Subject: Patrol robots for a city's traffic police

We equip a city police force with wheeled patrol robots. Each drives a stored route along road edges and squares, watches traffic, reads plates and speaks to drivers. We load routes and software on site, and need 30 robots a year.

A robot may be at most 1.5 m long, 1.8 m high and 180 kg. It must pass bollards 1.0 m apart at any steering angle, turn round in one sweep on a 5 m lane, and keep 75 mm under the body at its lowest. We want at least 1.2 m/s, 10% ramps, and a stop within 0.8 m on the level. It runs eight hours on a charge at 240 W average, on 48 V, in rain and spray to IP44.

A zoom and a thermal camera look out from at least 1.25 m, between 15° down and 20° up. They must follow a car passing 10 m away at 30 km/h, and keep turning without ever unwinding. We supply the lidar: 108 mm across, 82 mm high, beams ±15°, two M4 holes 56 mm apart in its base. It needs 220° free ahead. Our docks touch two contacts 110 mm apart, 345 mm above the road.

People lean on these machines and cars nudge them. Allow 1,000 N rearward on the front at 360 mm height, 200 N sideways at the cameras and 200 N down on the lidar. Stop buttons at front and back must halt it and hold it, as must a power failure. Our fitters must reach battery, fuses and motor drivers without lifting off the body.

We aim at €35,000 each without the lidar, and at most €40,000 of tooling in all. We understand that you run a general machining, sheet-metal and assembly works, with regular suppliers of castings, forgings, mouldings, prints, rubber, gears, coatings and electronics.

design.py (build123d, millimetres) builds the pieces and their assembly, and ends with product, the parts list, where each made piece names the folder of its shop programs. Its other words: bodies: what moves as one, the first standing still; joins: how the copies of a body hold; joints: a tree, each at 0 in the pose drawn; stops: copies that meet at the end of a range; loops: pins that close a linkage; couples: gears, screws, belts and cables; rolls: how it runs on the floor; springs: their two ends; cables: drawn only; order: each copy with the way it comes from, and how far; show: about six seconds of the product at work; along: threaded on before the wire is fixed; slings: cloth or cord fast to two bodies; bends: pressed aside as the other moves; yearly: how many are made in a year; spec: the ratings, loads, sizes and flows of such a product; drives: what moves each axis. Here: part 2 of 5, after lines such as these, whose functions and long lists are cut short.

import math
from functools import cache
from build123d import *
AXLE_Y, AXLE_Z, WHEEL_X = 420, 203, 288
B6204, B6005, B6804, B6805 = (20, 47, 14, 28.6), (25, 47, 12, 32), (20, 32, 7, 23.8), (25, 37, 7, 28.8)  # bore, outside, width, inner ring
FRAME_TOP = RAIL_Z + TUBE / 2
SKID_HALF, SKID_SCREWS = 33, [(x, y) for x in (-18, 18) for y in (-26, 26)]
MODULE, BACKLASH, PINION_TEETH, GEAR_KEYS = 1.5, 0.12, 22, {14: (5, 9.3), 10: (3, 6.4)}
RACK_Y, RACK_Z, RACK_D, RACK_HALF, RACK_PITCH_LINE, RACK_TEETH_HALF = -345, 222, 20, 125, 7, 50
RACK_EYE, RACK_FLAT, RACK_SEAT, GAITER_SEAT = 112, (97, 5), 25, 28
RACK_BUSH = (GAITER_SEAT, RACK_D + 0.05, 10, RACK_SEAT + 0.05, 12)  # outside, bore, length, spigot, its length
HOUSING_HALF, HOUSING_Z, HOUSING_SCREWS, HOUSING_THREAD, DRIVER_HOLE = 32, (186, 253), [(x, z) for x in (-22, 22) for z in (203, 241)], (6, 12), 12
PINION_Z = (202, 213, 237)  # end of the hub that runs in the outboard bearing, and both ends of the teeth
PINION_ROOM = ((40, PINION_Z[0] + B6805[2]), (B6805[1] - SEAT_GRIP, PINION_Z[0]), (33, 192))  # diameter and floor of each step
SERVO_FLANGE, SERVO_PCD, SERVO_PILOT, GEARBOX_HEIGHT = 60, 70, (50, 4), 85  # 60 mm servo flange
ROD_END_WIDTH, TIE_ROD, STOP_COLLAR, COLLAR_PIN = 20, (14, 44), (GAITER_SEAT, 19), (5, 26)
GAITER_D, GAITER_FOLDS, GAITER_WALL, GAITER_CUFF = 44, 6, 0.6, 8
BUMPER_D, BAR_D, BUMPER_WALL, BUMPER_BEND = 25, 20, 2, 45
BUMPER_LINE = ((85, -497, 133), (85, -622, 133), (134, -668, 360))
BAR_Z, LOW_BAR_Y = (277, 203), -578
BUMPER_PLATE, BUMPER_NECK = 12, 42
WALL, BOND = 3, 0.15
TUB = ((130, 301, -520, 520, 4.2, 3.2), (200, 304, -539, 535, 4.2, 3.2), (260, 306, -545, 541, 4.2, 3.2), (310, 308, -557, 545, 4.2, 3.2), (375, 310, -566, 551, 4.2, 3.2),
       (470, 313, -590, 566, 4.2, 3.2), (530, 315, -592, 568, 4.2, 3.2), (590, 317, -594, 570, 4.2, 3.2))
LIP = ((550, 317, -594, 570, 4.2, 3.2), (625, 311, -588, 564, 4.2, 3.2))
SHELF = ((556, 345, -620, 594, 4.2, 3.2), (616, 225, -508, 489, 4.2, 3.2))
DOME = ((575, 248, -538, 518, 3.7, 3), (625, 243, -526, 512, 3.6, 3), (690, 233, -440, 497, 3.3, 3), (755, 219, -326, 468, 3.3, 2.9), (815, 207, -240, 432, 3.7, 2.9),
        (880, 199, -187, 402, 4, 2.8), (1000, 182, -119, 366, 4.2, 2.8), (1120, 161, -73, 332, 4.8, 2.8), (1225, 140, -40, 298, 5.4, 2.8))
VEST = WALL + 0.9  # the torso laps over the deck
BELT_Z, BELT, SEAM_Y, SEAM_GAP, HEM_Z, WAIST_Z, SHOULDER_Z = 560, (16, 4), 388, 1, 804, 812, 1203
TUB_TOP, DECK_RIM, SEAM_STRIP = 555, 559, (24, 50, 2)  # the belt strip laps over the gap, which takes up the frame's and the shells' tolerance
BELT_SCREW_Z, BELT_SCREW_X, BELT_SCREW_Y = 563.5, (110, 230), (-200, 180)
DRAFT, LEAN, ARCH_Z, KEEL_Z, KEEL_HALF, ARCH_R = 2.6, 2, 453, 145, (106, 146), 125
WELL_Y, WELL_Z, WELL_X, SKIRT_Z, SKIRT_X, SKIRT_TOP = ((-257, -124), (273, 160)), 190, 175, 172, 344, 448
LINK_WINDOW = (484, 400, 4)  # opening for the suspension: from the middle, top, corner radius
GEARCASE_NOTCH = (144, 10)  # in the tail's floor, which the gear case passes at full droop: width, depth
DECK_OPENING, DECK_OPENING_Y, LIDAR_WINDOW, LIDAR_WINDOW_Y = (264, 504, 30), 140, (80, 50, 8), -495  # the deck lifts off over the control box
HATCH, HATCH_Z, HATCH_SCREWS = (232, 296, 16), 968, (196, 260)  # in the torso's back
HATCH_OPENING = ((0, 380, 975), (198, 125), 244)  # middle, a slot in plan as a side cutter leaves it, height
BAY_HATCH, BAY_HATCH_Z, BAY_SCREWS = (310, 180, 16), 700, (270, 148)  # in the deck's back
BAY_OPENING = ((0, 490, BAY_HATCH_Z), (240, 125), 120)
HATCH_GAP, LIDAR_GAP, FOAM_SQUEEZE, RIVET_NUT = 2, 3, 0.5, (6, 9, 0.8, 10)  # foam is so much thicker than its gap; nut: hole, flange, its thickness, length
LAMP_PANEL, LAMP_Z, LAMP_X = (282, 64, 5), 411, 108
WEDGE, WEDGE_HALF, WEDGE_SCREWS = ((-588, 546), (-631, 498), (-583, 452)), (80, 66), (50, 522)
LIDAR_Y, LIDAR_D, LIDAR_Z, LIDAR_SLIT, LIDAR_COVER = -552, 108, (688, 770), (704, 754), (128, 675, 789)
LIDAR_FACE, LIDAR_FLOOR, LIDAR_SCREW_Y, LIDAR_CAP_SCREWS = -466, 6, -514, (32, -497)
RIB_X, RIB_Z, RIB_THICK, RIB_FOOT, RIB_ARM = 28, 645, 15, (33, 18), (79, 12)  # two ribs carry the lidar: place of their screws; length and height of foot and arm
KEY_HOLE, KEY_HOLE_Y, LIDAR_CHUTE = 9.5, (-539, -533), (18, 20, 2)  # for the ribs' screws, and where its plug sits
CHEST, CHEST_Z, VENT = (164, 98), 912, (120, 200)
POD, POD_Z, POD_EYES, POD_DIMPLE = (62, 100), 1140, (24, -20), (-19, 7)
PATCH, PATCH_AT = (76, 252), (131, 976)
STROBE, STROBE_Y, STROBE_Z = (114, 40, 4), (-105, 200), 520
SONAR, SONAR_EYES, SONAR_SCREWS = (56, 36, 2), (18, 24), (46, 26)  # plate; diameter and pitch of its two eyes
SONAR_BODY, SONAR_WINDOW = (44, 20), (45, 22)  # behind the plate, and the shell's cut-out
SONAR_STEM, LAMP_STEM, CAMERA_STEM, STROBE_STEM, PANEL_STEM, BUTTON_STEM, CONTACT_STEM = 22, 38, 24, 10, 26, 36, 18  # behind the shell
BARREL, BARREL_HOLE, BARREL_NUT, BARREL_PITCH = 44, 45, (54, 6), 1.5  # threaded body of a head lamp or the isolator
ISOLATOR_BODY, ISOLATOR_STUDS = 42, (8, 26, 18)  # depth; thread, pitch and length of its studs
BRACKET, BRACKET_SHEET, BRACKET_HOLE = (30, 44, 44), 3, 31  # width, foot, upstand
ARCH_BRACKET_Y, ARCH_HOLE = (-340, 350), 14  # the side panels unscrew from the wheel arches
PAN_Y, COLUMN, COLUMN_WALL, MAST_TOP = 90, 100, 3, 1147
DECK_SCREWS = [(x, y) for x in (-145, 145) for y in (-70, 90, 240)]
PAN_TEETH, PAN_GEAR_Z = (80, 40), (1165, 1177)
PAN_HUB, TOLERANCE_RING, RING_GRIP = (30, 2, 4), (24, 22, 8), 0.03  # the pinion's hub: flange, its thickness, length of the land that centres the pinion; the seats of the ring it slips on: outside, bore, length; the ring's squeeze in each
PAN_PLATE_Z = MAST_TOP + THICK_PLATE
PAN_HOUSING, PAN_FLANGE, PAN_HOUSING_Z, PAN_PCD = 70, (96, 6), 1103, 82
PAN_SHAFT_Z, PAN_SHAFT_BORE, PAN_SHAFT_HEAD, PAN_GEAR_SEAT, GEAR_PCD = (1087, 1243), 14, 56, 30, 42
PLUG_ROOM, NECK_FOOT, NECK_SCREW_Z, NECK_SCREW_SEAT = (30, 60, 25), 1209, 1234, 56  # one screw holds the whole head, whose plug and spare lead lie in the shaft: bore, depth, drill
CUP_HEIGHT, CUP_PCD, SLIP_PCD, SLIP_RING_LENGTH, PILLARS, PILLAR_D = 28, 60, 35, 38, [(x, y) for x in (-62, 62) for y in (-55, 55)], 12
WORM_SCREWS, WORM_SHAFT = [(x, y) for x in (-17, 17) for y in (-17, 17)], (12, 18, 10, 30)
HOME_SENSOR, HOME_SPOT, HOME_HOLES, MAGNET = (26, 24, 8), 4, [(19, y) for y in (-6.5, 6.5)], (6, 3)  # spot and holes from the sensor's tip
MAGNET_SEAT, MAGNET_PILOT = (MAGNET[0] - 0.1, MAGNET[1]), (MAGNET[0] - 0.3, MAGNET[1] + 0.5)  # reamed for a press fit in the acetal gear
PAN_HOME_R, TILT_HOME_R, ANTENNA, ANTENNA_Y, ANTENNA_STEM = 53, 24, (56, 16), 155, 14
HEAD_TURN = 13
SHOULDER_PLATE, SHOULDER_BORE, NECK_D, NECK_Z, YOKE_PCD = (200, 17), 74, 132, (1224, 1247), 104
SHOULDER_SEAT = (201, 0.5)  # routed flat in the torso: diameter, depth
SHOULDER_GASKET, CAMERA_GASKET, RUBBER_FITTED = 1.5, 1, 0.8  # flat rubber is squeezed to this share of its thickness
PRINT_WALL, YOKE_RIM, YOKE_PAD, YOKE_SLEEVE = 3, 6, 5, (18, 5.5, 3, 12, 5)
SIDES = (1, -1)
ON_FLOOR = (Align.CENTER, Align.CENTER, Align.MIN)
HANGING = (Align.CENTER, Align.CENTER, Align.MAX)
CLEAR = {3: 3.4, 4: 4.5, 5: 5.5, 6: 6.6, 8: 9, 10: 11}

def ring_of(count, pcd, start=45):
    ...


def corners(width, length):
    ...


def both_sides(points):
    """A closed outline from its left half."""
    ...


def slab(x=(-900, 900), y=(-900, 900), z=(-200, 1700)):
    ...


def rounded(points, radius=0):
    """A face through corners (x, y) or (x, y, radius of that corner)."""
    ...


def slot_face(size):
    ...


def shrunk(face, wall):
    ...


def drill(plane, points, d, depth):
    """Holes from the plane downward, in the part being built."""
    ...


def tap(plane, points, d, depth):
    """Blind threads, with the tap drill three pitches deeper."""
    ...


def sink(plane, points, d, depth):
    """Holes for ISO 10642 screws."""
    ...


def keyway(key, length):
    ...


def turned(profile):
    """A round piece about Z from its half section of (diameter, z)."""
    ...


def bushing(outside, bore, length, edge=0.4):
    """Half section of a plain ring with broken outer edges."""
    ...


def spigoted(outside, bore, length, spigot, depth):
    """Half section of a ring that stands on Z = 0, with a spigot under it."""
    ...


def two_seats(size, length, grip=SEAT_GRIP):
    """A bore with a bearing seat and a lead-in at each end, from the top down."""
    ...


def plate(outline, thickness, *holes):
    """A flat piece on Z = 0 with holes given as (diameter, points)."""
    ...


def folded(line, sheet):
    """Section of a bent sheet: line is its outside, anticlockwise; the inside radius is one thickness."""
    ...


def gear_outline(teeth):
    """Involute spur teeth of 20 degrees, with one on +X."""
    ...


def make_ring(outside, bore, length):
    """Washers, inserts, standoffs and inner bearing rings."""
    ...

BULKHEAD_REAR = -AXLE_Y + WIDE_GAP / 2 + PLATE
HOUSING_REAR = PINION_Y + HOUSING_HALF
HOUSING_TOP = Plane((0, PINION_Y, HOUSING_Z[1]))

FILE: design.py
def make_rack_housing():
    with BuildPart() as housing:
        add(slab((-HOUSING_HALF, HOUSING_HALF), (BULKHEAD_REAR, HOUSING_REAR), HOUSING_Z))
        drill(HOUSING_TOP, [(0, 0)], SERVO_PILOT[0], SERVO_PILOT[1])
        for d, floor in PINION_ROOM:
            drill(HOUSING_TOP, [(0, 0)], d, HOUSING_Z[1] - floor)
        tap(HOUSING_TOP, ring_of(4, SERVO_PCD), 5, 11)
        drill(Plane((HOUSING_HALF, RACK_Y, RACK_Z), z_dir=(1, 0, 0)), [(0, 0)], RACK_SEAT, 2 * HOUSING_HALF)
        tap(Plane.XZ.offset(-BULKHEAD_REAR), HOUSING_SCREWS, *HOUSING_THREAD)
    return housing.part


def make_rack_bush():
    """The mesh presses the rack's plain back onto it; its head is the gaiter's seat and the collar's stop."""
    return turned(spigoted(*RACK_BUSH))


GAITER_LENGTH = RACK_FLAT[0] - HOUSING_HALF


def make_gaiter():
    """Along Z from the housing, with the rack centred; a clamp band lies round each cuff."""
    pitch, root, bore = (GAITER_LENGTH - 2 * GAITER_CUFF) / GAITER_FOLDS, GAITER_SEAT + 2, GAITER_SEAT - 0.2
    folds = [((root, GAITER_D)[k % 2], GAITER_CUFF + k * pitch / 2) for k in range(2 * GAITER_FOLDS + 1)]
    cuff = [(bore, GAITER_CUFF), (bore, 0), (root, 0), (root, 1), (root + 1.5, 1), (root + 1.5, GAITER_CUFF - 2), (root, GAITER_CUFF - 2)]
    return turned([*cuff, *folds, *((d, GAITER_LENGTH - z) for d, z in reversed(cuff)), *((d - 2 * GAITER_WALL, z) for d, z in folds[-2:0:-1])])


RACK_BAR, RACK_PITCH = RACK_D - 0.04, math.pi * MODULE
RACK_GAPS = 2 * int(RACK_TEETH_HALF / RACK_PITCH) + 1
RACK_PINS = [(s * (RACK_FLAT[0] - STOP_COLLAR[1] / 2), 0) for s in SIDES]


def make_rack():
    """Along X, with its teeth toward +Y and its flats below."""
    slope, root = math.tan(math.radians(20)), RACK_PITCH_LINE - 1.25 * MODULE
    half = lambda y: RACK_PITCH / 4 + BACKLASH / 2 + (y - RACK_PITCH_LINE) * slope
    with BuildPart() as rack:
        Cylinder(RACK_BAR / 2, 2 * RACK_HALF, rotation=(0, 90, 0))
        chamfer(rack.edges().filter_by(GeomType.CIRCLE), 1)
        reach = RACK_GAPS * RACK_PITCH / 2
        add(slab((-reach, reach), (RACK_PITCH_LINE + MODULE, RACK_D)), mode=Mode.SUBTRACT)
        with BuildSketch():
            with GridLocations(RACK_PITCH, 0, RACK_GAPS, 1):
                add(rounded(both_sides([(half(root), root), (half(9.5), 9.5)])))
        extrude(amount=RACK_D, both=True, mode=Mode.SUBTRACT)
        for s in SIDES:
            add(slab((s * RACK_FLAT[0], s * 200), z=(-RACK_D, -RACK_FLAT[1])), mode=Mode.SUBTRACT)
        drill(Plane.XY.offset(RACK_D), [(s * RACK_EYE, 0) for s in SIDES], 8, 2 * RACK_D)
        drill(Plane.XY.offset(RACK_D), RACK_PINS, COLLAR_PIN[0], 2 * RACK_D)
    return rack.part


KEYWAY_RADIUS, PINION_WIDTH, PINION_LENGTH, PINION_HUB = 0.5, PINION_Z[2] - PINION_Z[1], PINION_Z[2] - PINION_Z[0], B6805[0] - 0.03
PINION_ROOT = 1  # the hub runs out to the teeth in a cone, against cracks in the quench


def make_steering_pinion():
    with BuildPart() as gear:
        extrude(gear_outline(PINION_TEETH), PINION_WIDTH)
        add(turned(bushing(PINION_HUB, 0, PINION_LENGTH)))
        with Locations((0, 0, PINION_WIDTH)):
            Cone(PINION_HUB / 2 + PINION_ROOT, PINION_HUB / 2, PINION_ROOT, align=ON_FLOOR)
        Hole(7)
        keyway(GEAR_KEYS[14], PINION_LENGTH)
        fillet([e for e in gear.edges().filter_by(Axis.Z) if math.isclose(e.center().X, GEAR_KEYS[14][1]) and abs(e.center().Y) < GEAR_KEYS[14][0]], KEYWAY_RADIUS)  # against cracks in the quench
    return gear.part


def make_stop_collar():
    with BuildPart() as collar:
        add(turned(bushing(STOP_COLLAR[0], RACK_D, STOP_COLLAR[1])))
        drill(Plane.YZ.offset(STOP_COLLAR[0] / 2), [(0, STOP_COLLAR[1] / 2)], COLLAR_PIN[0], STOP_COLLAR[0])
    return collar.part


def servo_flange(z, thick):
    with BuildPart(mode=Mode.PRIVATE) as flange:
        with BuildSketch(Plane.XY.offset(z)):
            RectangleRounded(SERVO_FLANGE, SERVO_FLANGE, 3)
        extrude(amount=thick)
    add(flange.part)


def make_steering_gearbox():
    with BuildPart() as gearbox:
        add(turned([(0, -3), (SERVO_PILOT[0] - 0.04, -3), (SERVO_PILOT[0] - 0.04, 0), (58, 0), (58, GEARBOX_HEIGHT), (0, GEARBOX_HEIGHT)]))
        servo_flange(0, 6)
        drill(Plane.XY.offset(6), ring_of(4, SERVO_PCD), CLEAR[5], 6)
        drill(Plane.XY.offset(30), [(0, 0)], 20.1, 33)
    return gearbox.part


GEARBOX_SHAFT = HOUSING_Z[1] - PINION_Z[1] - 0.5


def make_gearbox_output():
    """Along Z, which points down from the housing's top."""
    step, end = HOUSING_Z[1] - PINION_Z[2], GEARBOX_SHAFT
    return keyed_shaft([(0, -30), (20, -30), (20, step), (13.98, step), (13.98, end), (0, end)], GEAR_KEYS[14], (step + 2, end - 2), 5)


SERVO_HEIGHT = 100


def make_steering_servo():
    with BuildPart() as servo:
        with BuildSketch():
            RectangleRounded(SERVO_FLANGE, SERVO_FLANGE, 3)
            with Locations(*ring_of(4, SERVO_PCD + 6)):
                Circle(8.5, mode=Mode.SUBTRACT)
        extrude(amount=SERVO_HEIGHT - 22)
        servo_flange(0, 6)
        Cylinder(27, SERVO_HEIGHT, align=ON_FLOOR)
    return servo.part


ROD_END_BALL, ROD_END_SHANK = 19, (18, 42)


def make_rod_end():
    """Its shank lies along +X."""
    with BuildPart() as eye:
        Cylinder(14, 10)
        with Locations(Plane.YZ):
            Cylinder(5, ROD_END_SHANK[0], align=ON_FLOOR)
            Cylinder(4, ROD_END_SHANK[1], align=ON_FLOOR)
        Sphere(ROD_END_BALL / 2 + 0.05, mode=Mode.SUBTRACT)
    return eye.part


def make_rod_end_ball():
    with BuildPart() as ball:
        Sphere(ROD_END_BALL / 2)
        Cylinder(5.4, ROD_END_WIDTH)
        Hole(4.05)
    return ball.part


def make_tie_rod():
    return turned(bushing(TIE_ROD[0], 8, TIE_ROD[1]))


# ======== Bumper

BUMPER_POINTS = [Vector(p) for p in both_sides(BUMPER_LINE)]


def make_bumper_hoop():
    with BuildPart() as hoop:
        with BuildLine() as line:
            FilletPolyline(*BUMPER_POINTS, radius=BUMPER_BEND)
        with BuildSketch(Plane(BUMPER_POINTS[0], z_dir=BUMPER_POINTS[1] - BUMPER_POINTS[0])):
            Circle(BUMPER_D / 2)
            Circle(BUMPER_D / 2 - BUMPER_WALL, mode=Mode.SUBTRACT)
        sweep(path=line.wire())
    return hoop.part


def make_tube_plug():
    bore = BUMPER_D - 2 * BUMPER_WALL
    return turned([(0, 3), (BUMPER_D - 3, 3), (BUMPER_D - 1, 1.5), (BUMPER_D - 1, 0), (bore, 0), (bore + 0.6, -1), (bore + 0.6, -8), (bore - 2, -11), (bore - 5, -11), (bore - 5, 0), (0, 0)])


LEG = (BUMPER_POINTS[2] - BUMPER_POINTS[1]).normalized()
# Each bar: where its left end meets the hoop's centre line, and the way the hoop runs there
BARS = [*((BUMPER_POINTS[1] + LEG * ((z - BUMPER_LINE[1][2]) / LEG.Z), LEG) for z in BAR_Z), (Vector(BUMPER_LINE[0][0], LOW_BAR_Y, BUMPER_LINE[0][2]), Vector(0, -1, 0))]
BAR_SHORT = 4


def bumper_bar(end, way):
    """Along X, notched to the hoop at both ends."""
    with BuildPart() as bar:
        with BuildSketch(Plane.YZ):
            Circle(BAR_D / 2)
            Circle(BAR_D / 2 - BUMPER_WALL, mode=Mode.SUBTRACT)
        extrude(amount=end.X - BAR_SHORT, both=True)
        for s in SIDES:
            with Locations(Plane((s * end.X, 0, 0), z_dir=(s * way.X, way.Y, way.Z))):
                Cylinder(BUMPER_D / 2, 60, mode=Mode.SUBTRACT)
    return bar.part


def make_upper_bar():
    return bumper_bar(*BARS[0])


def make_middle_bar():
    return bumper_bar(*BARS[1])


def make_lower_bar():
    return bumper_bar(*BARS[2])


def make_bumper_plate():
    half, rear = BUMPER_LINE[0][0] - BUMPER_D / 2, BUMPER_LINE[0][1] - 5
    outline = rounded(both_sides([(half, rear - 45, 0), (half, rear, 0), (BUMPER_NECK, rear + 20, 15), (BUMPER_NECK, -AXLE_Y + 42, 8)]))
    with BuildPart() as foot:
        extrude(outline, BUMPER_PLATE)
        sink(Plane((0, -AXLE_Y, 0), (1, 0, 0), (0, 0, -1)), SKID_SCREWS, 8, BUMPER_PLATE)
    return foot.part


# ======== The body's skin

def row_at(rows, z):
    """The row at height z, on curves through the given rows that never overshoot them."""
    rates = [[(v - u) / (b[0] - a[0]) for u, v in zip(a, b)] for a, b in zip(rows, rows[1:])]
    slopes = [rates[0], *([2 * p * q / (p + q) if p * q > 0 else 0 for p, q in zip(a, b)] for a, b in zip(rates, rates[1:])), rates[-1]]
    k = min(max(sum(r[0] <= z for r in rows) - 1, 0), len(rows) - 2)
    h = rows[k + 1][0] - rows[k][0]
    t = (z - rows[k][0]) / h
    return [(1 + 2 * t) * (1 - t) ** 2 * a + t * (1 - t) ** 2 * h * p + t * t * (3 - 2 * t) * b + t * t * (t - 1) * h * q
            for a, b, p, q in zip(rows[k], rows[k + 1], slopes[k], slopes[k + 1])]


def spot(rows, z, turn):
    """The point of a skin at a height, and at an angle from the front toward the left."""
    _, half, front, rear, n_front, n_rear = row_at(rows, z)
    across, along = math.sin(turn), -math.cos(turn)
    n = n_rear if along > 0 else n_front
    r = (abs(across) ** n + abs(along) ** n) ** (-1 / n)
    return Vector(half * across * r, (front + rear) / 2 + (rear - front) / 2 * along * r, z)


def normal(rows, z, turn):
    return (spot(rows, z, turn + 0.003) - spot(rows, z, turn - 0.003)).cross(spot(rows, z + 0.5, turn) - spot(rows, z - 0.5, turn)).normalized()


def seat(rows, z, x=None, y=None, rear=False, side=1, grow=0):
    """A plane on a skin, Z outward and Y up: on the front or rear at x, or on a side at y."""
    _, half, front, back, n_front, n_rear = row_at(rows, z)
    if y is None:
        across, n = x / half, n_rear if rear else n_front
        along = (1 - abs(across) ** n) ** (1 / n) * (1 if rear else -1)
    else:
        along = (2 * y - front - back) / (back - front)
        n = n_rear if along > 0 else n_front
        across = side * (1 - abs(along) ** n) ** (1 / n)
    turn = math.atan2(across, -along)
    out = normal(rows, z, turn)
    return Plane(spot(rows, z, turn) + out * grow, Vector(0, 0, 1).cross(out), out)


@cache
def skin(rows, grow=0, span=None):
    """The solid through a table of rows, grown square to its surface."""
    low, high = span or (rows[0][0], rows[-1][0])
    count = 2 if len(rows) == 2 else round((high - low) / 21)
    rings = []
    for z in (low + (high - low) * k / count for k in range(count + 1)):
        points = []
        for turn in (math.pi * k / 24 for k in range(25)):
            out = normal(rows, z, turn)
            points.append(spot(rows, z, turn) + Vector(out.X, out.Y, 0) * grow / (1 - out.Z ** 2))
        left = Edge.make_spline(points, [Vector(points[1].X, 0, 0), Vector(-points[-2].X, 0, 0)], parameters=list(range(25)), scale=False)
        rings.append(Wire([left, left.mirror(Plane.YZ)]))
    return Solid.make_loft(rings)


def drafted(outline, plane, depth, wall):
    """A block that narrows along the pull of a forming tool, less a wall."""
    face = shrunk(outline, wall)
    return Solid.extrude_taper(plane * (face if face.normal_at().Z > 0 else -face), plane.z_dir * depth, DRAFT)


def blended(a, b, radius, keep):
    """What two bodies share, with the edges rounded where they cross."""
    shared = (a & b).solid()
    return shared.fillet(radius, [e for e in new_edges(a, b, combined=shared) if keep(e)])


def keel_outline():
    return rounded(both_sides([(KEEL_HALF[0], KEEL_Z, 30), (KEEL_HALF[1], ARCH_Z, ARCH_R), (400, ARCH_Z, 0), (400, 660, 0)]))


@cache
def end_body(way, wall):
    """Nose (way -1) or tail (way 1): the tub, cut back to a keel between the tyres."""
    root = SEAM_Y - 12
    keel = drafted(keel_outline(), Plane((0, way * root, 0), (-way, 0, 0), (0, way, 0)), 240, wall)
    return blended(skin(TUB, -wall), keel, 10 - wall, lambda e: e.bounding_box().max.Z < ARCH_Z + 30 and abs(e.center().Y) > root + 5)


def well_y(end, z):
    """Where the wall of the front (0) or rear (1) wheel well lies at a height."""
    top, bottom = WELL_Y[end]
    return bottom + (top - bottom) * (z - WELL_Z) / (ARCH_Z - WELL_Z)


WELL_ROOT, WELL_GROW = WELL_X - 12, 6
SKIRT = Plane((SKIRT_X, 0, SKIRT_TOP), (0, 1, 0), (math.cos(math.radians(LEAN)), 0, -math.sin(math.radians(LEAN))))


def skirt(wall):
    """The bevelled bulge of a side panel."""
    edge, faces = 7, []
    for depth in (edge, 56):
        top, inset, low = depth - edge, 32 - 0.4 * (depth - edge), -340
        quad = [(well_y(0, SKIRT_TOP + top) + inset, top), (well_y(0, SKIRT_TOP + low) + inset, low), (well_y(1, SKIRT_TOP + low) - inset, low), (well_y(1, SKIRT_TOP + top) - inset, top)]
        faces.append(SKIRT.offset(-depth) * rounded(quad).outer_wire())
    return Solid.make_loft(faces, ruled=True).offset_3d(None, edge - wall, kind=Kind.ARC)


@cache
def side_body(wall):
    """Left side panel: the tub between the wheel wells, with its skirt."""
    low, far = SKIRT_Z - 12, SEAM_Y + 14
    outline = rounded([(well_y(0, 100), 100, 0), (well_y(1, 100), 100, 0), (WELL_Y[1][0], ARCH_Z, 45), (460, ARCH_Z, 0), (460, 660, 0), (-460, 660, 0), (-460, ARCH_Z, 0), (WELL_Y[0][0], ARCH_Z, 45)])
    wells = drafted(outline, Plane.YZ.offset(WELL_ROOT), 200, wall - WELL_GROW)
    panel = blended(skin(TUB, -wall), wells, 8 - wall, lambda e: TUB[0][0] + 5 < e.center().Z < ARCH_Z + 20 and e.center().X > 260)
    return ((panel + skirt(wall)) & slab(y=(-far, far), z=(low, BELT_Z + 14))).solid()


def capped(body, top, radius):
    block = (body & slab(z=(0, top))).solid()
    return block.fillet(radius, block.edges().group_by(Axis.Z)[-1])


DOME_SPAN, TORSO_SPAN = (DOME[0][0], 830), (785, DOME[-1][0])


@cache
def deck_body(wall):
    brim = blended(skin(LIP, -wall), skin(SHELF, -wall), 8 - wall, lambda e: e.center().Z > BELT_Z)
    return (brim + capped(skin(DOME, -wall, DOME_SPAN), WAIST_Z - wall, 7 - wall)).solid()


@cache
def torso_body(wall):
    return capped(skin(DOME, VEST - wall, TORSO_SPAN), SHOULDER_Z - wall, 14 - wall)


# Seats of all that goes through a shell
LAMPS = [seat(TUB, LAMP_Z, x=s * LAMP_X) for s in SIDES]
WEDGE_SEATS = [seat(TUB, WEDGE_SCREWS[1], x=s * WEDGE_SCREWS[0]) for s in SIDES]
WEDGE_CABLE = seat(TUB, 486, x=0)
FRONT_SONARS = [seat(TUB, 468, x=s * 150) for s in SIDES]
REAR_SONARS = [seat(TUB, 476, x=s * 130, rear=True) for s in SIDES]
SIDE_SONARS = [seat(TUB, 524, y=y, side=s) for s in SIDES for y in (-296, 310)]
STROBES = [seat(TUB, STROBE_Z, y=y, side=s) for y in STROBE_Y for s in SIDES]
ISOLATOR, CHARGE_SOCKET = (seat(TUB, 425, x=s * 105, rear=True) for s in (-1, 1))
DOCK_CONTACTS = [seat(TUB, 345, x=s * 55, rear=True) for s in SIDES]
FRONT_STOP = seat(DOME, 750, x=0)
STOP_BUTTON, RESET_SWITCH, CALL_BUTTON = (seat(DOME, 1150, x=x, rear=True, grow=VEST) for x in (0, -55, 55))
CHEST_SEAT, POD_SEAT = (seat(DOME, z, x=0, grow=VEST) for z in (CHEST_Z, POD_Z))
HATCH_FACE = VEST + HATCH_GAP + PRINT_WALL
VENT_SEAT = seat(DOME, HATCH_Z, x=0, rear=True, grow=HATCH_FACE)
HATCH_NUTS = [seat(DOME, HATCH_Z + z, x=x, rear=True, grow=VEST) for x, z in corners(*HATCH_SCREWS)]
BAY_NUTS = [seat(DOME, BAY_HATCH_Z + s * BAY_SCREWS[1] / 2, x=k * BAY_SCREWS[0] / 2, rear=True) for k in (1, 0, -1) for s in SIDES]
SEAMS = [seat(TUB, TUB_TOP - SEAM_STRIP[1] / 2, y=way * (SEAM_Y + SEAM_GAP / 2), side=s, grow=-WALL) for way in (-1, 1) for s in SIDES]
BELT_LINE = tuple((BELT_Z + s * BELT[0] / 2, *row_at(TUB, BELT_Z)[1:]) for s in (-1, 1))
BELT_SCREWS = [*(seat(BELT_LINE, BELT_SCREW_Z, x=s * x, rear=rear) for rear in (False, True) for x in BELT_SCREW_X for s in SIDES),
               *(seat(BELT_LINE, BELT_SCREW_Z, y=y, side=s) for y in BELT_SCREW_Y for s in SIDES)]
SIDE_CAMERAS = [seat(DOME, 1165, y=113, side=s, grow=VEST) for s in SIDES]

BRACKET_BOND, INSIDE = 24, -WALL - 0.2


def bracket_at(level, **where):
    """A shell bracket whose foot lies at a level and whose upstand lies against the tub."""
    on = seat(TUB, level + BRACKET_BOND, **where)
    out = Vector(on.z_dir.X, on.z_dir.Y, 0).normalized()
    foot = on.origin - out * BRACKET_BOND * math.tan(math.radians(LEAN))
    return Plane((foot.X, foot.Y, level), out, (0, 0, 1)).location


def screw_of(bracket):
    return tuple((bracket * Pos(-BRACKET_HOLE, 0, 0)).position)[:2]


def arch_seat(x, y):
    """A plane on the drafted roof of a wheel well."""
    slope = math.tan(math.radians(DRAFT))
    return Plane((x, y, ARCH_Z - WELL_GROW + (abs(x) - WELL_ROOT) * slope), (0, 1, 0), (math.copysign(slope, x), 0, -1))


ARCH_BRACKETS = [bracket_at(FRAME_TOP - BRACKET_SHEET, y=y, side=s, grow=INSIDE - 0.1) for s in SIDES for y in ARCH_BRACKET_Y]
ARCH_SEATS = [arch_seat(*screw_of(at)) for at in ARCH_BRACKETS]


def sonar_pilots(seats):
    return [(Plane(at.location * Pos(p)), 2.4) for at in seats for p in corners(*SONAR_SCREWS)]


def sonar_window(at, way):
    """The plane of a sonar's cut-out, which is routed from the given way."""
    return Plane(at.offset(-WALL / 2).origin, Vector(0, 0, 1).cross(Vector(way)), way)


# Holes drilled in each shell: seat, diameter
NOSE_HOLES = [*((p, BARREL_HOLE) for p in LAMPS), *sonar_pilots(FRONT_SONARS), *((p, 4) for p in WEDGE_SEATS), (WEDGE_CABLE, 12)]
TAIL_HOLES = [(ISOLATOR, BARREL_HOLE), *sonar_pilots(REAR_SONARS), *((p, 22.5) for p in (CHARGE_SOCKET, *DOCK_CONTACTS))]
SIDE_HOLES = [*sonar_pilots(SIDE_SONARS[:2]), *((p, 12.5) for p in STROBES[::2]), *((p, ARCH_HOLE) for p in ARCH_SEATS[:2])]
DECK_HOLES = [(FRONT_STOP, 22.5), *((p, RIVET_NUT[0]) for p in BAY_NUTS), *((p, 2.4) for p in BELT_SCREWS)]
TORSO_HOLES = [*((p, 22.5) for p in (*SIDE_CAMERAS, STOP_BUTTON, RESET_SWITCH, CALL_BUTTON)), *((POD_SEAT.shift_origin(POD_SEAT.from_local_coords((0, v))), 24) for v in POD_EYES),
               *((CHEST_SEAT.shift_origin(CHEST_SEAT.from_local_coords((u, v))), 24) for u in (-45, -15, 15, 45) for v in (-15, 15)), *((p, RIVET_NUT[0]) for p in HATCH_NUTS)]
SHELL_HOLE = (8, 18)  # a drill starts so far outside the seat, and goes so deep


def pierce(holes):
    with BuildPart(mode=Mode.PRIVATE) as drills:
        for at, d in holes:
            with Locations(at.offset(SHELL_HOLE[0])):
                Cylinder(d / 2, SHELL_HOLE[1], align=HANGING)
    add(drills.part, mode=Mode.SUBTRACT)


def rout_sonars(seats, way):
    for at in seats:
        extrude(sonar_window(at, way) * slot_face(SONAR_WINDOW), 16, both=True, mode=Mode.SUBTRACT)


def rout_opening(middle, slot, high):
    extrude(Pos(middle) * slot_face(slot), high / 2, both=True, mode=Mode.SUBTRACT)


def end_shell(way, holes, sonars):
    near, top, radius = LINK_WINDOW
    with BuildPart() as shell:
        add(end_body(way, 0) & slab(y=(way * (SEAM_Y + SEAM_GAP), way * 700), z=(0, TUB_TOP)))
        add(end_body(way, WALL), mode=Mode.SUBTRACT)
        extrude(Plane.YZ * rounded([(way * near, 100, 0), (way * near, top, radius), (way * 300, top, 0), (way * 300, 100, 0)]), 200, both=True, mode=Mode.SUBTRACT)
        pierce(holes)
        rout_sonars(sonars, (0, way, 0))
    return shell.part


def make_nose():
    return end_shell(-1, NOSE_HOLES, FRONT_SONARS)


def make_tail():
    (near, _, radius), (width, depth) = LINK_WINDOW, GEARCASE_NOTCH
    with BuildPart() as shell:
        add(end_shell(1, TAIL_HOLES, REAR_SONARS))
        with BuildSketch(Plane((0, near, KEEL_Z))):
            RectangleRounded(width, 2 * depth, radius)
        extrude(amount=AXLE_Z - KEEL_Z, mode=Mode.SUBTRACT)
    return shell.part


@cache
def make_left_side():
    with BuildPart() as shell:
        add(side_body(0) & slab((WELL_X, 400), (-SEAM_Y, SEAM_Y), (SKIRT_Z, TUB_TOP)))
        add(side_body(WALL), mode=Mode.SUBTRACT)
        pierce(SIDE_HOLES)
        rout_sonars(SIDE_SONARS[:2], (1, 0, 0))
    return shell.part


def other_hand(piece):
    with BuildPart() as twin:
        add(piece)
        mirror(about=Plane.YZ, mode=Mode.REPLACE)
    return twin.part


def make_right_side():
    return other_hand(make_left_side())


def make_deck():
    with BuildPart() as shell:
        add(deck_body(0) & slab(z=(DECK_RIM, 900)))
        add(deck_body(WALL), mode=Mode.SUBTRACT)
        with BuildSketch(Plane.XY.offset(600)):
            with Locations((0, DECK_OPENING_Y)):
                RectangleRounded(*DECK_OPENING)
            with Locations((0, LIDAR_WINDOW_Y)):
                RectangleRounded(*LIDAR_WINDOW)
        extrude(amount=250, mode=Mode.SUBTRACT)
        drill(Plane.XY.offset(WAIST_Z), DECK_SCREWS, CLEAR[6], WALL)
        rout_opening(*BAY_OPENING)
        pierce(DECK_HOLES)
    return shell.part


def hatch_block(size, z, inset=0):
    """All of the body's back that lies behind a rounded rectangle."""
    width, high, radius = size
    with BuildPart(mode=Mode.PRIVATE) as block:
        with BuildSketch(Plane((0, 250, z), (-1, 0, 0), (0, 1, 0))):
            RectangleRounded(width - 2 * inset, high - 2 * inset, radius - inset)
        extrude(amount=300)
    return block.part

def make_torso():
    with BuildPart() as shell:
        add(torso_body(0) & slab(z=(HEM_Z, 1300)))
        add(torso_body(WALL), mode=Mode.SUBTRACT)
        top = Plane((0, PAN_Y, SHOULDER_Z))
        drill(top, [(0, 0)], *SHOULDER_SEAT)
        drill(top, [(0, 0)], SHOULDER_BORE, WALL)
        drill(top, PILLARS, CLEAR[6], WALL)
        rout_opening(*HATCH_OPENING)
        pierce(TORSO_HOLES)
    return shell.part


HATCH_SEAT, NUT_SAG = HATCH_FACE - VEST - 0.3, 0.05


def hatch_cover(size, z, grow, span, nuts):
    """It follows the skin of the shell under it."""
    with BuildPart() as cover:
        add(skin(DOME, grow + HATCH_GAP + PRINT_WALL, span) & hatch_block(size, z))
        add(skin(DOME, grow + HATCH_GAP, span), mode=Mode.SUBTRACT)
        for at in nuts:
            with Locations(at.offset(RIVET_NUT[2] + NUT_SAG)):  # a boss bears on the nut
                Cylinder(5, HATCH_GAP, align=ON_FLOOR)
            drill(at.offset(HATCH_SEAT + 2), [(0, 0)], 9, 2)
            drill(at.offset(HATCH_SEAT), [(0, 0)], 5, HATCH_SEAT)
    return cover.part


def hatch_seal(size, z, grow, span):
    with BuildPart() as seal:
        add(skin(DOME, grow + HATCH_GAP, span) & hatch_block(size, z, 1))
        add(skin(DOME, grow - FOAM_SQUEEZE * HATCH_GAP, span), mode=Mode.SUBTRACT)
        add(hatch_block(size, z, 10), mode=Mode.SUBTRACT)
    return seal.part


def make_hatch():
    """Behind it lie the boards' fuses and sockets, computer and router."""
    with BuildPart() as hatch:
        add(hatch_cover(HATCH, HATCH_Z, VEST, TORSO_SPAN, HATCH_NUTS))
        with BuildSketch(VENT_SEAT):
            RectangleRounded(VENT[0] - 24, VENT[1] - 24, 3)
        extrude(amount=12, both=True, mode=Mode.SUBTRACT)
    return hatch.part


def make_hatch_seal():
    return hatch_seal(HATCH, HATCH_Z, VEST, TORSO_SPAN)


def make_bay_hatch():
    """Under it lie the main and branch fuses, the contactor, both drivers and the safety relay."""
    return hatch_cover(BAY_HATCH, BAY_HATCH_Z, 0, DOME_SPAN, BAY_NUTS)


def make_bay_seal():
    return hatch_seal(BAY_HATCH, BAY_HATCH_Z, 0, DOME_SPAN)


def make_belt_strip():
    with BuildPart() as strip:
        add(skin(BELT_LINE, BELT[1]))
        add(skin(BELT_LINE, 0, (BELT_LINE[0][0] - 1, BELT_LINE[1][0] + 1)), mode=Mode.SUBTRACT)
        pierce([(at, 3.2) for at in BELT_SCREWS])
    return strip.part


@cache
def make_seam_strip():
    """Half of it is stuck inside the nose or tail; the side panel laps over the other half."""
    with BuildPart() as strip:
        Box(*SEAM_STRIP, align=HANGING)
    return strip.part


@cache
def make_arch_plug():
    return turned([(0, 1.5), (ARCH_HOLE + 4, 1.5), (ARCH_HOLE + 6, 0), (ARCH_HOLE, 0), (ARCH_HOLE, -WALL - 0.2), (ARCH_HOLE + 1.2, -WALL - 0.6), (ARCH_HOLE - 2, -WALL - 3), (0, -WALL - 3)])


def make_shell_bracket():
    """Its upstand is bonded to a shell, which lies at X = 0; its foot is screwed to a plate."""
    width, foot, high = BRACKET
    with BuildPart() as bracket:
        extrude(Plane.XZ * folded([(-foot, 0), (0, 0), (high * math.tan(math.radians(LEAN)), high)], BRACKET_SHEET), width / 2, both=True)
        drill(Plane.XY.offset(BRACKET_SHEET), [(-BRACKET_HOLE, 0)], CLEAR[5], BRACKET_SHEET)
    return bracket.part


# ======== Covers and fittings on the shells

LAMP_SEAT = 2.5


def make_lamp_panel():
    width, high, thick = LAMP_PANEL
    with BuildPart() as panel:
        with BuildSketch(Plane((0, -520, LAMP_Z), (1, 0, 0), (0, -1, 0))):
            SlotOverall(width, high)
        extrude(amount=100)
        add(skin(TUB, thick), mode=Mode.INTERSECT)
        add(skin(TUB, BOND), mode=Mode.SUBTRACT)
        for at in LAMPS:
            drill(at.offset(10), [(0, 0)], 53, 10 - LAMP_SEAT)
            drill(at.offset(10), [(0, 0)], BARREL_HOLE, 14)
    return panel.part


WEDGE_SLOPE = (Vector(0, *WEDGE[1]) - Vector(0, *WEDGE[2])).normalized()
WEDGE_FACE = Plane(Vector(0, *WEDGE[1]) - WEDGE_SLOPE * 26, (1, 0, 0), Vector(1, 0, 0).cross(WEDGE_SLOPE))
DROP_SENSOR = (74, 34, 8)


def make_nose_wedge():
    with BuildPart() as wedge:
        extrude(Plane.YZ * rounded([(*WEDGE[0], 0), (*WEDGE[1], 3), (*WEDGE[2], 0)]), WEDGE_HALF[0], both=True)
        extrude(rounded(both_sides([(WEDGE_HALF[0] + 3, -580), (WEDGE_HALF[1], WEDGE[1][0] - 1)])), 600, mode=Mode.INTERSECT)
        add(skin(TUB, BOND), mode=Mode.SUBTRACT)
        with BuildSketch(WEDGE_FACE):
            RectangleRounded(DROP_SENSOR[0] + 0.4, DROP_SENSOR[1] + 0.4, 4)
        extrude(amount=-DROP_SENSOR[2], mode=Mode.SUBTRACT)
        drill(WEDGE_CABLE.offset(19), [(0, 0)], 12, 22)
        for at in WEDGE_SEATS:
            drill(at.offset(12), [(0, 0)], 2.7, 14)
    return wedge.part


def make_drop_sensor():
    with BuildPart() as sensor:
        with BuildSketch():
            RectangleRounded(*DROP_SENSOR[:2], 4)
        extrude(amount=-DROP_SENSOR[2])
    return sensor.part


def lidar_hood(wall):
    _, low, high = LIDAR_COVER
    side = rounded([(-558, low + 8), (-542, 642), (-508, 600), (-410, 672), (-486, high - 1), (LIDAR_Y, high - 1)])
    with BuildPart() as hood:
        extrude(Plane.YZ * shrunk(side, wall), 70, both=True)
        extrude(rounded(both_sides([(58 - wall, -570), (46 - wall, -400)])), 900, mode=Mode.INTERSECT)
        fillet(hood.edges(), 8 - wall)
    return hood.part


@cache
def lidar_cover():
    """Cup, pedestal and hood round the lidar, before they are split at the top of its window."""
    d, low, high = LIDAR_COVER
    with BuildPart() as cover:
        with Locations((0, LIDAR_Y, low)):
            Cylinder(d / 2, high - low, align=ON_FLOOR)
        fillet(cover.edges().filter_by(GeomType.CIRCLE), 5)
        add(lidar_hood(0))
        drill(Plane.XY.offset(high - 6), [(0, LIDAR_Y)], LIDAR_D + 1, high - 6 - LIDAR_Z[0])
        add(slab(y=(-700, LIDAR_Y + 36), z=LIDAR_SLIT), mode=Mode.SUBTRACT)
    return cover.part


RIB_PLANE = Plane((0, LIDAR_FACE, RIB_Z), (1, 0, 0), (0, 1, 0))
RIB_POINTS, RIB_TOP = [(s * RIB_X, 0) for s in SIDES], LIDAR_Z[0] - LIDAR_FLOOR
LIDAR_SCREW_POINTS = [(s * RIB_X, LIDAR_SCREW_Y) for s in SIDES]
LIDAR_CAP_POINTS = [(s * LIDAR_CAP_SCREWS[0], LIDAR_CAP_SCREWS[1]) for s in SIDES]


GROMMET, LEAD_D = (14, 4), 5  # slit, so that a lead's plug passes the hole first
LIDAR_PORT = Plane((0, LIDAR_Y + LIDAR_D / 2 + 1, LIDAR_Z[0] + 12), z_dir=(0, 1, 0))
CHUTE_TOP = Plane((0, LIDAR_PORT.origin.Y + GROMMET[1] + LIDAR_CHUTE[1] / 2, LIDAR_SLIT[1]))


def make_lidar_rib():
    """Its foot is screwed to the frame's bracket, and the lidar to its arm; both heads bear on metal. It is drawn in the robot's Y and Z."""
    low, high, under = RIB_Z - RIB_FOOT[1] / 2, RIB_Z + RIB_FOOT[1] / 2, RIB_TOP - RIB_ARM[1]
    heel, tip = LIDAR_FACE - RIB_FOOT[0], LIDAR_FACE - RIB_ARM[0]
    with BuildPart() as rib:
        extrude(rounded([(LIDAR_FACE, low), (LIDAR_FACE, high), (LIDAR_FACE - RIB_TOP + high, RIB_TOP), (tip, RIB_TOP), (tip, under, 4), (heel, under, 7), (heel, low)]), RIB_THICK)
        drill(Plane((LIDAR_FACE, RIB_Z, RIB_THICK / 2), z_dir=(1, 0, 0)), [(0, 0)], CLEAR[5], RIB_FOOT[0])
        drill(Plane((LIDAR_SCREW_Y, RIB_TOP, RIB_THICK / 2), z_dir=(0, 1, 0)), [(0, 0)], CLEAR[4], RIB_ARM[1])
    return rib.part


def lidar_window(top, inset=0):
    """All that lies over the deck's window, up to a height."""
    width, length, radius = LIDAR_WINDOW
    with BuildPart(mode=Mode.PRIVATE) as block:
        with BuildSketch(Plane((0, LIDAR_WINDOW_Y, top))):
            RectangleRounded(width - 2 * inset, length - 2 * inset, radius - inset)
        extrude(amount=-100)
    return block.part


def chute_rim(play):
    width, length, rim = LIDAR_CHUTE
    front = LIDAR_PORT.origin.Y
    return slab((-width / 2 - rim - play, width / 2 + rim + play), (front - 5 * play, front + GROMMET[1] + length + rim + play), (LIDAR_SLIT[1], LIDAR_SLIT[1] + rim + play))


def make_lidar_housing():
    port, soffit = LIDAR_PORT.origin, RIB_TOP - 2
    with BuildPart() as housing:
        add(lidar_cover() & slab(z=(0, LIDAR_SLIT[1])))
        add(skin(DOME, LIDAR_GAP, DOME_SPAN), mode=Mode.SUBTRACT)
        with BuildPart(mode=Mode.SUBTRACT):  # the pedestal is hollow, all but its floor and the screws' bosses
            add(lidar_hood(PRINT_WALL) & slab(z=(0, LIDAR_SLIT[1] - PRINT_WALL)))
            add(skin(DOME, LIDAR_GAP + PRINT_WALL, DOME_SPAN), mode=Mode.SUBTRACT)
            drill(Plane.XY.offset(900), [(0, LIDAR_Y)], LIDAR_D + 1 + 2 * PRINT_WALL, 900 - soffit)
            add(slab(y=(-700, LIDAR_Y + 36 + PRINT_WALL), z=(soffit, 900)), mode=Mode.SUBTRACT)
            drill(RIB_PLANE.offset(KEY_HOLE_Y[1] - LIDAR_FACE), RIB_POINTS, 15, 40)
            drill(Plane.XY.offset(LIDAR_SLIT[1]), LIDAR_CAP_POINTS, 10, 17)
        add(lidar_window(soffit - 1, 1), mode=Mode.SUBTRACT)
        for x, _ in RIB_POINTS:  # grooves keep the ribs square
            add(slab((x - RIB_THICK / 2 - 0.2, x + RIB_THICK / 2 + 0.2), (LIDAR_FACE - RIB_ARM[0] - 1, port.Y + 10), (soffit, RIB_TOP)), mode=Mode.SUBTRACT)
        drill(RIB_PLANE.offset(-RIB_FOOT[0]), RIB_POINTS, KEY_HOLE, 90)
        drill(Plane.XY.offset(LIDAR_Z[0]), LIDAR_SCREW_POINTS, CLEAR[4], LIDAR_FLOOR)
        drill(Plane.XY.offset(LIDAR_SLIT[1]), LIDAR_CAP_POINTS, 2.7, 13)
        # The lead's plug drops through the chute, whose rim keeps the rain out; lead and grommet then slide down the open slot with the lidar
        add(chute_rim(0))
        with BuildSketch(CHUTE_TOP):
            RectangleRounded(*LIDAR_CHUTE)
        extrude(amount=PRINT_WALL, both=True, mode=Mode.SUBTRACT)
        add(slab((-10, 10), (port.Y, port.Y + GROMMET[1] + 2), (port.Z - 10, port.Z + 5)))  # a forked shoulder behind the grommet
        for width, depth in (GROMMET, (LEAD_D + 3, GROMMET[1] + 2)):
            drill(LIDAR_PORT.offset(depth), [(0, 0)], width, depth + 3)
            add(slab((-width / 2, width / 2), (port.Y - 3, port.Y + depth), (port.Z, 900)), mode=Mode.SUBTRACT)
        drill(Plane((0, LIDAR_Y, LIDAR_Z[0] + 3)), ring_of(4, LIDAR_D, 0)[::2], 5, LIDAR_Z[0] + 3 - LIDAR_COVER[1])  # the cup drains outside the deck
    return housing.part


@cache
def make_key_hole_plug():
    return turned(bushing(KEY_HOLE + 0.4, 0, KEY_HOLE_Y[1] - KEY_HOLE_Y[0], 0.8))


def make_lidar_seal():
    """Foam between pedestal and deck, round the window; it also takes up the deck's tolerance."""
    with BuildPart() as seal:
        add(lidar_hood(1) & skin(DOME, LIDAR_GAP, DOME_SPAN))
        add(skin(DOME, -FOAM_SQUEEZE * LIDAR_GAP, DOME_SPAN), mode=Mode.SUBTRACT)
        add(lidar_window(RIB_TOP), mode=Mode.SUBTRACT)
    return seal.part


def make_lidar_cap():
    port, half = LIDAR_PORT.origin, GROMMET[0] / 2 - 0.2
    with BuildPart() as cap:
        add(lidar_cover() & slab(z=(LIDAR_SLIT[1], 900)))
        add(chute_rim(0.3), mode=Mode.SUBTRACT)
        add(slab((-half, half), (port.Y, port.Y + GROMMET[1]), (port.Z + 4, LIDAR_SLIT[1] + 4)))  # a tongue closes the slot down to the grommet
        drill(LIDAR_PORT.offset(6), [(0, 0)], GROMMET[0], 9)
        drill(Plane.XY.offset(LIDAR_COVER[2]), LIDAR_CAP_POINTS, 4, 40)
        drill(Plane.XY.offset(LIDAR_COVER[2]), LIDAR_CAP_POINTS, 7.5, LIDAR_COVER[2] - LIDAR_SLIT[1] - 6)
    return cap.part


def make_lidar():
    with BuildPart() as lidar:
        with Locations((0, LIDAR_Y, LIDAR_Z[0])):
            Cylinder(LIDAR_D / 2, LIDAR_Z[1] - LIDAR_Z[0], align=ON_FLOOR)
        chamfer(lidar.edges().filter_by(GeomType.CIRCLE), 1)
        drill(Plane.XY.offset(LIDAR_Z[0] + 8), LIDAR_SCREW_POINTS, 4, 8)
    return lidar.part


CHEST_PROUD, VENT_PROUD, GRILLE_THICK, CLOTH = 5.5, 11, 2, 1
LOUVRE_DEPTH, LOUVRE_SLANT = 8, 45


def grille(at, size, proud, pitch, hole, grow, thick=GRILLE_THICK, slant=0):
    """A shallow perforated cover whose rim follows the torso or its hatch; slanted holes fall outward."""
    with BuildPart() as cover:
        with BuildSketch(at.offset(proud)):
            RectangleRounded(*size, 8)
        extrude(amount=-proud - 14)
        chamfer(cover.faces().sort_by(Axis(at.origin, at.z_dir))[-1].edges(), 1)
        with BuildSketch(at.offset(proud - thick)):
            RectangleRounded(size[0] - 20, size[1] - 20, 3)
        extrude(amount=-30, mode=Mode.SUBTRACT)
        add(skin(DOME, grow + BOND, TORSO_SPAN), mode=Mode.SUBTRACT)
        with BuildSketch(at.offset(proud - thick)):
            with GridLocations(*pitch, int((size[0] - 22) / pitch[0]), int((size[1] - 22) / pitch[1])):
                Rectangle(*hole)
        extrude(amount=thick / math.cos(math.radians(slant)), dir=at.z_dir.rotate(Axis((0, 0, 0), at.x_dir), slant), mode=Mode.SUBTRACT)
    return cover.part


def make_chest_panel():
    return grille(CHEST_SEAT, CHEST, CHEST_PROUD, (7, 7), (2.5, 2.5), VEST)


def make_vent_cover():
    """Its louvres overlap, and shed the rain clear of router and computer."""
    return grille(VENT_SEAT, VENT, VENT_PROUD, (32, 7), (28, 5), HATCH_FACE, LOUVRE_DEPTH, LOUVRE_SLANT)


def make_cloth(size):
    """Keeps the rain out behind a grille."""
    with BuildPart() as cloth:
        with BuildSketch():
            RectangleRounded(size[0] - 21, size[1] - 21, 3)
        extrude(amount=-CLOTH)
    return cloth.part


POD_PROUD = 5


def make_chest_pod():
    with BuildPart() as pod:
        with BuildSketch(POD_SEAT.offset(POD_PROUD)):
            SlotOverall(POD[1], POD[0], rotation=90)
        extrude(amount=-12)
        fillet(pod.faces().sort_by(Axis(POD_SEAT.origin, POD_SEAT.z_dir))[-1].edges(), 2)
        add(skin(DOME, VEST + BOND, TORSO_SPAN), mode=Mode.SUBTRACT)
        drill(POD_SEAT.offset(POD_PROUD), [(0, v) for v in POD_EYES], 22.3, 12)
        drill(POD_SEAT.offset(POD_PROUD), [POD_DIMPLE], 7, 2)
    return pod.part


@cache
def make_left_patch():
    with BuildPart() as patch:
        with BuildSketch(Plane((100, *PATCH_AT), (0, 1, 0), (1, 0, 0))):
            SlotOverall(PATCH[1], PATCH[0], rotation=93)
        extrude(amount=140)
        add(skin(DOME, VEST + 3, TORSO_SPAN), mode=Mode.INTERSECT)
        add(skin(DOME, VEST + BOND, TORSO_SPAN), mode=Mode.SUBTRACT)
    return patch.part


def make_right_patch():
    return other_hand(make_left_patch())


@cache
def make_fitting(face, high, stem_length, lens=0, stem=22):
    """A round bought fitting (sensor, lamp, camera, contact, socket): its face stands on Z = 0, its stem goes through the shell."""
    middle = [(lens, high), (lens, high - 0.8), (0, high - 0.8)] if lens else [(0, high)]
    return turned([(0, -stem_length), (stem, -stem_length), (stem, 0), (face, 0), (face, high - 0.8), (face - 1.6, high), *middle])


@cache
def make_sonar():
    """Sender and receiver lie in a potted body behind a flange, which four screws hold on the shell."""
    width, high, thick = SONAR
    with BuildPart() as sonar:
        with BuildSketch():
            RectangleRounded(width, high, 4)
        extrude(amount=thick)
        extrude(slot_face(SONAR_BODY), -SONAR_STEM)
        with Locations((0, 0, thick)), GridLocations(SONAR_EYES[1], 0, 2, 1):
            add(make_ring(SONAR_EYES[0], SONAR_EYES[0] - 3, 1.5))
        drill(Plane.XY.offset(thick), corners(*SONAR_SCREWS), 3.2, thick)
    return sonar.part


@cache
def make_mushroom(head, high):
    """A push button for a 22 mm panel hole."""
    with BuildPart() as button:
        add(turned([(0, -BUTTON_STEM), (22, -BUTTON_STEM), (22, 0), (30, 0), (30, high - 9), (head, high - 9), (head, high), (0, high)]))
        fillet(button.edges().filter_by(GeomType.CIRCLE).sort_by(Axis.Z)[-1], 6)
    return button.part


def make_key_switch():
    with BuildPart() as switch:
        add(make_fitting(30, 8, BUTTON_STEM, 16))
        with Locations((0, 0, 8)):
            Box(2, 9, 8, align=HANGING, mode=Mode.SUBTRACT)
    return switch.part


def make_isolator():
    d, pitch, length = ISOLATOR_STUDS
    with BuildPart() as switch:
        add(make_fitting(56, 8, ISOLATOR_BODY, stem=BARREL))
        with Locations((0, 0, -ISOLATOR_BODY)), GridLocations(pitch, 0, 2, 1):
            Cylinder(d / 2, length, align=HANGING)
        with BuildSketch(Plane.XY.offset(8)):
            SlotOverall(40, 10)
        extrude(amount=14)
    return switch.part


@cache
def make_strobe():
    with BuildPart() as lamp:
        with BuildSketch():
            RectangleRounded(*STROBE[:2], 14)
        extrude(amount=STROBE[2])
        fillet(lamp.edges().group_by(Axis.Z)[-1], 2.5)
        Cylinder(6, STROBE_STEM, align=HANGING)
    return lamp.part


# ======== Pan drive

PAN_BEARING_Z = (PAN_HOUSING_Z, PAN_PLATE_Z + PAN_FLANGE[1] - B6005[2])
PAN_LENGTH = PAN_PLATE_Z + PAN_FLANGE[1] - PAN_HOUSING_Z
PAN_HOUSING_OUTSIDE = [(PAN_HOUSING - 1.1, 0), (PAN_HOUSING - 0.1, 0.5), (PAN_HOUSING - 0.1, PAN_LENGTH - PAN_FLANGE[1]), (PAN_FLANGE[0], PAN_LENGTH - PAN_FLANGE[1]),
                       (PAN_FLANGE[0], PAN_LENGTH - 0.5), (PAN_FLANGE[0] - 1, PAN_LENGTH)]


def make_pan_housing():
    with BuildPart() as housing:
        add(turned(PAN_HOUSING_OUTSIDE + two_seats(B6005, PAN_LENGTH)))
        sink(Plane.XY.offset(PAN_LENGTH), ring_of(4, PAN_PCD), 5, PAN_FLANGE[1])
        tap(Plane.XY.reverse(), ring_of(3, CUP_PCD, 0), 4, 10)
    return housing.part


PAN_SPACER = (31, 25.2, PAN_LENGTH - 2 * B6005[2])


def make_pan_spacer():
    return turned(bushing(*PAN_SPACER))


PAN_SHAFT_LENGTH, PAN_THREAD = PAN_SHAFT_Z[1] - PAN_SHAFT_Z[0], (24, 1.5, 16)
PAN_STEPS = [z - PAN_SHAFT_Z[0] for z in (PAN_HOUSING_Z + 3, PAN_PLATE_Z + PAN_FLANGE[1], PAN_GEAR_Z[1])]
PAN_SHAFT_OUTSIDE = [(22, 0), (PAN_THREAD[0], 1), (PAN_THREAD[0], PAN_STEPS[0]), (B6005[0], PAN_STEPS[0] + 1), (B6005[0], PAN_STEPS[1]), (PAN_GEAR_SEAT - 0.03, PAN_STEPS[1]),
                     (PAN_GEAR_SEAT - 0.03, PAN_STEPS[2]), (PAN_SHAFT_HEAD - 0.05, PAN_STEPS[2]), (PAN_SHAFT_HEAD - 0.05, PAN_SHAFT_LENGTH - 0.5), (PAN_SHAFT_HEAD - 1.05, PAN_SHAFT_LENGTH)]
PAN_SHAFT_ROOM = [(PLUG_ROOM[0], PAN_SHAFT_LENGTH), (PLUG_ROOM[0], PAN_SHAFT_LENGTH - PLUG_ROOM[1]), (PLUG_ROOM[2], PAN_SHAFT_LENGTH - PLUG_ROOM[1]), (PAN_SHAFT_BORE, PAN_SHAFT_LENGTH - PLUG_ROOM[1] - 3.3)]


def make_pan_shaft():
    with BuildPart() as shaft:
        add(turned([(PAN_SHAFT_BORE, 0), *PAN_SHAFT_OUTSIDE, *PAN_SHAFT_ROOM]))
        drill(Plane((0, PAN_SHAFT_HEAD / 2, NECK_SCREW_Z - PAN_SHAFT_Z[0]), z_dir=(0, 1, 0)), [(0, 0)], 8, PAN_SHAFT_HEAD / 2)
        tap(Plane.XY.offset(PAN_STEPS[2]).reverse(), ring_of(4, GEAR_PCD, 0), 4, 10)
    return shaft.part


PAN_GEAR_WIDTH = PAN_GEAR_Z[1] - PAN_GEAR_Z[0]
PAN_ACCESS_D = 14


def make_pan_gear():
    with BuildPart() as gear:
        extrude(gear_outline(PAN_TEETH[0]), PAN_GEAR_WIDTH)
        Hole(PAN_GEAR_SEAT / 2)
        drill(Plane.XY.offset(PAN_GEAR_WIDTH), ring_of(4, PAN_PCD, 45 - HEAD_TURN), PAN_ACCESS_D, PAN_GEAR_WIDTH)  # for the driver of the housing's screws
        sink(Plane.XY.reverse(), ring_of(4, GEAR_PCD, 0), 4, PAN_GEAR_WIDTH)
        for size in (MAGNET_PILOT, MAGNET_SEAT):
            drill(Plane.XY.reverse(), [(-PAN_HOME_R, 0)], *size)
    return gear.part


def make_pan_pinion():
    with BuildPart() as gear:
        extrude(gear_outline(PAN_TEETH[1]), PAN_GEAR_WIDTH)
        Hole(TOLERANCE_RING[0] / 2)
    return gear.part


def make_pan_pinion_hub():
    """Keyed to the worm's shaft; the pinion stands on its flange, and slips round it when the head is pushed too hard."""
    (flange, foot, land), (outside, bore, length) = PAN_HUB, TOLERANCE_RING
    big, small = WORM_SHAFT[0] + 0.2, WORM_SHAFT[2]
    step, top = foot + land, foot + land + length
    with BuildPart() as hub:
        add(turned([(big, 0), (flange, 0), (flange, foot), (outside - 0.02, foot), (outside - 0.02, step), (bore, step), (bore, top), (small, top), (small, foot), (big, foot)]))
        keyway(GEAR_KEYS[small], top)
    return hub.part


CUP_OUTSIDE = [(PAN_HOUSING - 1, 0), (PAN_HOUSING, 0.5), (PAN_HOUSING, CUP_HEIGHT)]
CUP_INSIDE = [(50, CUP_HEIGHT), (50, 7), (22.5, 7), (22.5, 0)]


def make_slip_ring_cup():
    with BuildPart() as cup:
        add(turned(CUP_OUTSIDE + CUP_INSIDE))
        drill(Plane.XY.offset(CUP_HEIGHT), ring_of(3, CUP_PCD, 0), CLEAR[4], CUP_HEIGHT)
        drill(Plane.XY.offset(7), ring_of(3, SLIP_PCD, 60), 3, 7)
    return cup.part


def make_slip_ring():
    """Capsule slip ring, its flange under Z = 0."""
    with BuildPart() as ring:
        add(turned([(0, -SLIP_RING_LENGTH), (22, -SLIP_RING_LENGTH), (22, -2.5), (44, -2.5), (44, 0), (22, 0), (22, 6), (ROTOR_D + 0.1, 6), (ROTOR_D + 0.1, -10), (0, -10)]))
        drill(Plane.XY, ring_of(3, SLIP_PCD, 60), CLEAR[3], 2.5)
    return ring.part


ROTOR_D, ROTOR_TOP, ROTOR_SLEEVE_Z = 8, 24, PAN_SHAFT_Z[0] - PAN_HOUSING_Z + CUP_HEIGHT + 2


def make_slip_ring_rotor():
    return turned([(0, -10), (ROTOR_D, -10), (ROTOR_D, ROTOR_TOP), (0, ROTOR_TOP)])


def make_rotor_sleeve():
    """Takes the rotor round with the shaft, and spares its bearings."""
    return turned(bushing(PAN_SHAFT_BORE + 0.6, ROTOR_D - 0.3, ROTOR_TOP - ROTOR_SLEEVE_Z, 1))


@cache
def make_worm_gearmotor():
    """Closed-loop NEMA 17 stepper on a worm box; the output leaves its face, Z = 0, and the motor lies along +X."""
    with BuildPart() as motor:
        with BuildSketch():
            RectangleRounded(50, 50, 5)
        extrude(amount=-44)
        with BuildSketch(Plane.YZ.offset(-20)):
            with Locations((23, -23)):
                Circle(15)
        extrude(amount=45)
        with BuildSketch(Plane.YZ.offset(25)):
            with Locations((23, -23)):
                RectangleRounded(42, 42, 5)
        extrude(amount=66)
        drill(Plane.XY, [(0, 0)], WORM_SHAFT[0] + 0.1, 20)
        drill(Plane.XY, WORM_SCREWS, 4, 12)
    return motor.part


def keyed_shaft(profile, key, span, screw=0):
    """The output shaft of a bought unit, with its key on +X and a thread in its end."""
    with BuildPart() as shaft:
        add(turned(profile))
        add(slab((0, key[1] - 0.3), (-key[0] / 2, key[0] / 2), span))
        if screw:
            drill(Plane.XY.offset(profile[-1][1]), [(0, 0)], screw, 2.6 * screw)
    return shaft.part


@cache
def make_worm_output():
    big, step, small, end = WORM_SHAFT
    return keyed_shaft([(0, -20), (big, -20), (big, step), (small - 0.02, step), (small - 0.02, end - 0.3), (0, end - 0.3)], GEAR_KEYS[small], (step + 1, end - 1), 4)


@cache
def make_home_sensor():
    """A Hall switch; its tip is at the origin, and it lies along +X."""
    length, width, high = HOME_SENSOR
    with BuildPart() as sensor:
        with BuildSketch(), Locations((length / 2, 0)):
            RectangleRounded(length, width, 2)
        extrude(amount=high)
        drill(Plane.XY.offset(high), HOME_HOLES, 4, high)
    return sensor.part


def home_screws(radius, way):
    """The screws of a sensor whose spot lies at a radius from its axis, along +X or -X."""
    return [(way * (radius - HOME_SPOT + x), y) for x, y in HOME_HOLES]


def make_antenna():
    d, high = ANTENNA
    return turned([(0, -ANTENNA_STEM), (12, -ANTENNA_STEM), (12, 0), (d, 0), (d, high - 5), (d - 10, high), (0, high)])


PILLAR_LENGTH = SHOULDER_Z - WALL - PAN_PLATE_Z


def make_pillar():
    with BuildPart() as pillar:
        add(turned(bushing(PILLAR_D, 0, PILLAR_LENGTH)))
        tap(Plane.XY.offset(PILLAR_LENGTH), [(0, 0)], 5, 12)
        tap(Plane.XY.reverse(), [(0, 0)], 5, 12)
    return pillar.part


# ======== Head

SHOULDER_OUTSIDE = [(SHOULDER_PLATE[0], 0), (SHOULDER_PLATE[0], 5), (SHOULDER_PLATE[0] - 6, 7), (150, 8), (NECK_D - 4, SHOULDER_PLATE[1])]
SHOULDER_FOOT, SHOULDER_SCREW_SEAT, SEALING_WASHER = SHOULDER_Z - SHOULDER_SEAT[1] + RUBBER_FITTED * SHOULDER_GASKET, 4, (10, 5.2, 1)


def make_shoulder_plate():
    high = SHOULDER_PLATE[1]
    with BuildPart() as cover:
        add(turned([(SHOULDER_BORE, 0), *SHOULDER_OUTSIDE, (SHOULDER_BORE, high)]))
        drill(Plane.XY.offset(high), PILLARS, CLEAR[5], high)
        drill(Plane.XY.offset(high), PILLARS, 11, high - SHOULDER_SCREW_SEAT)
    return cover.part


def make_shoulder_gasket():
    return plate(Face(Wire.make_circle(SHOULDER_PLATE[0] / 2 - 0.5)), SHOULDER_GASKET, (SHOULDER_BORE, [(0, 0)]), (CLEAR[6], PILLARS))


NECK_LENGTH, NECK_SOCKET, NECK_COUNTERBORE = NECK_Z[1] - NECK_FOOT, PAN_SHAFT_Z[1] - NECK_FOOT, 14
NECK_REAR = Plane((0, NECK_D / 2, NECK_SCREW_Z - NECK_FOOT), z_dir=(0, 1, 0))
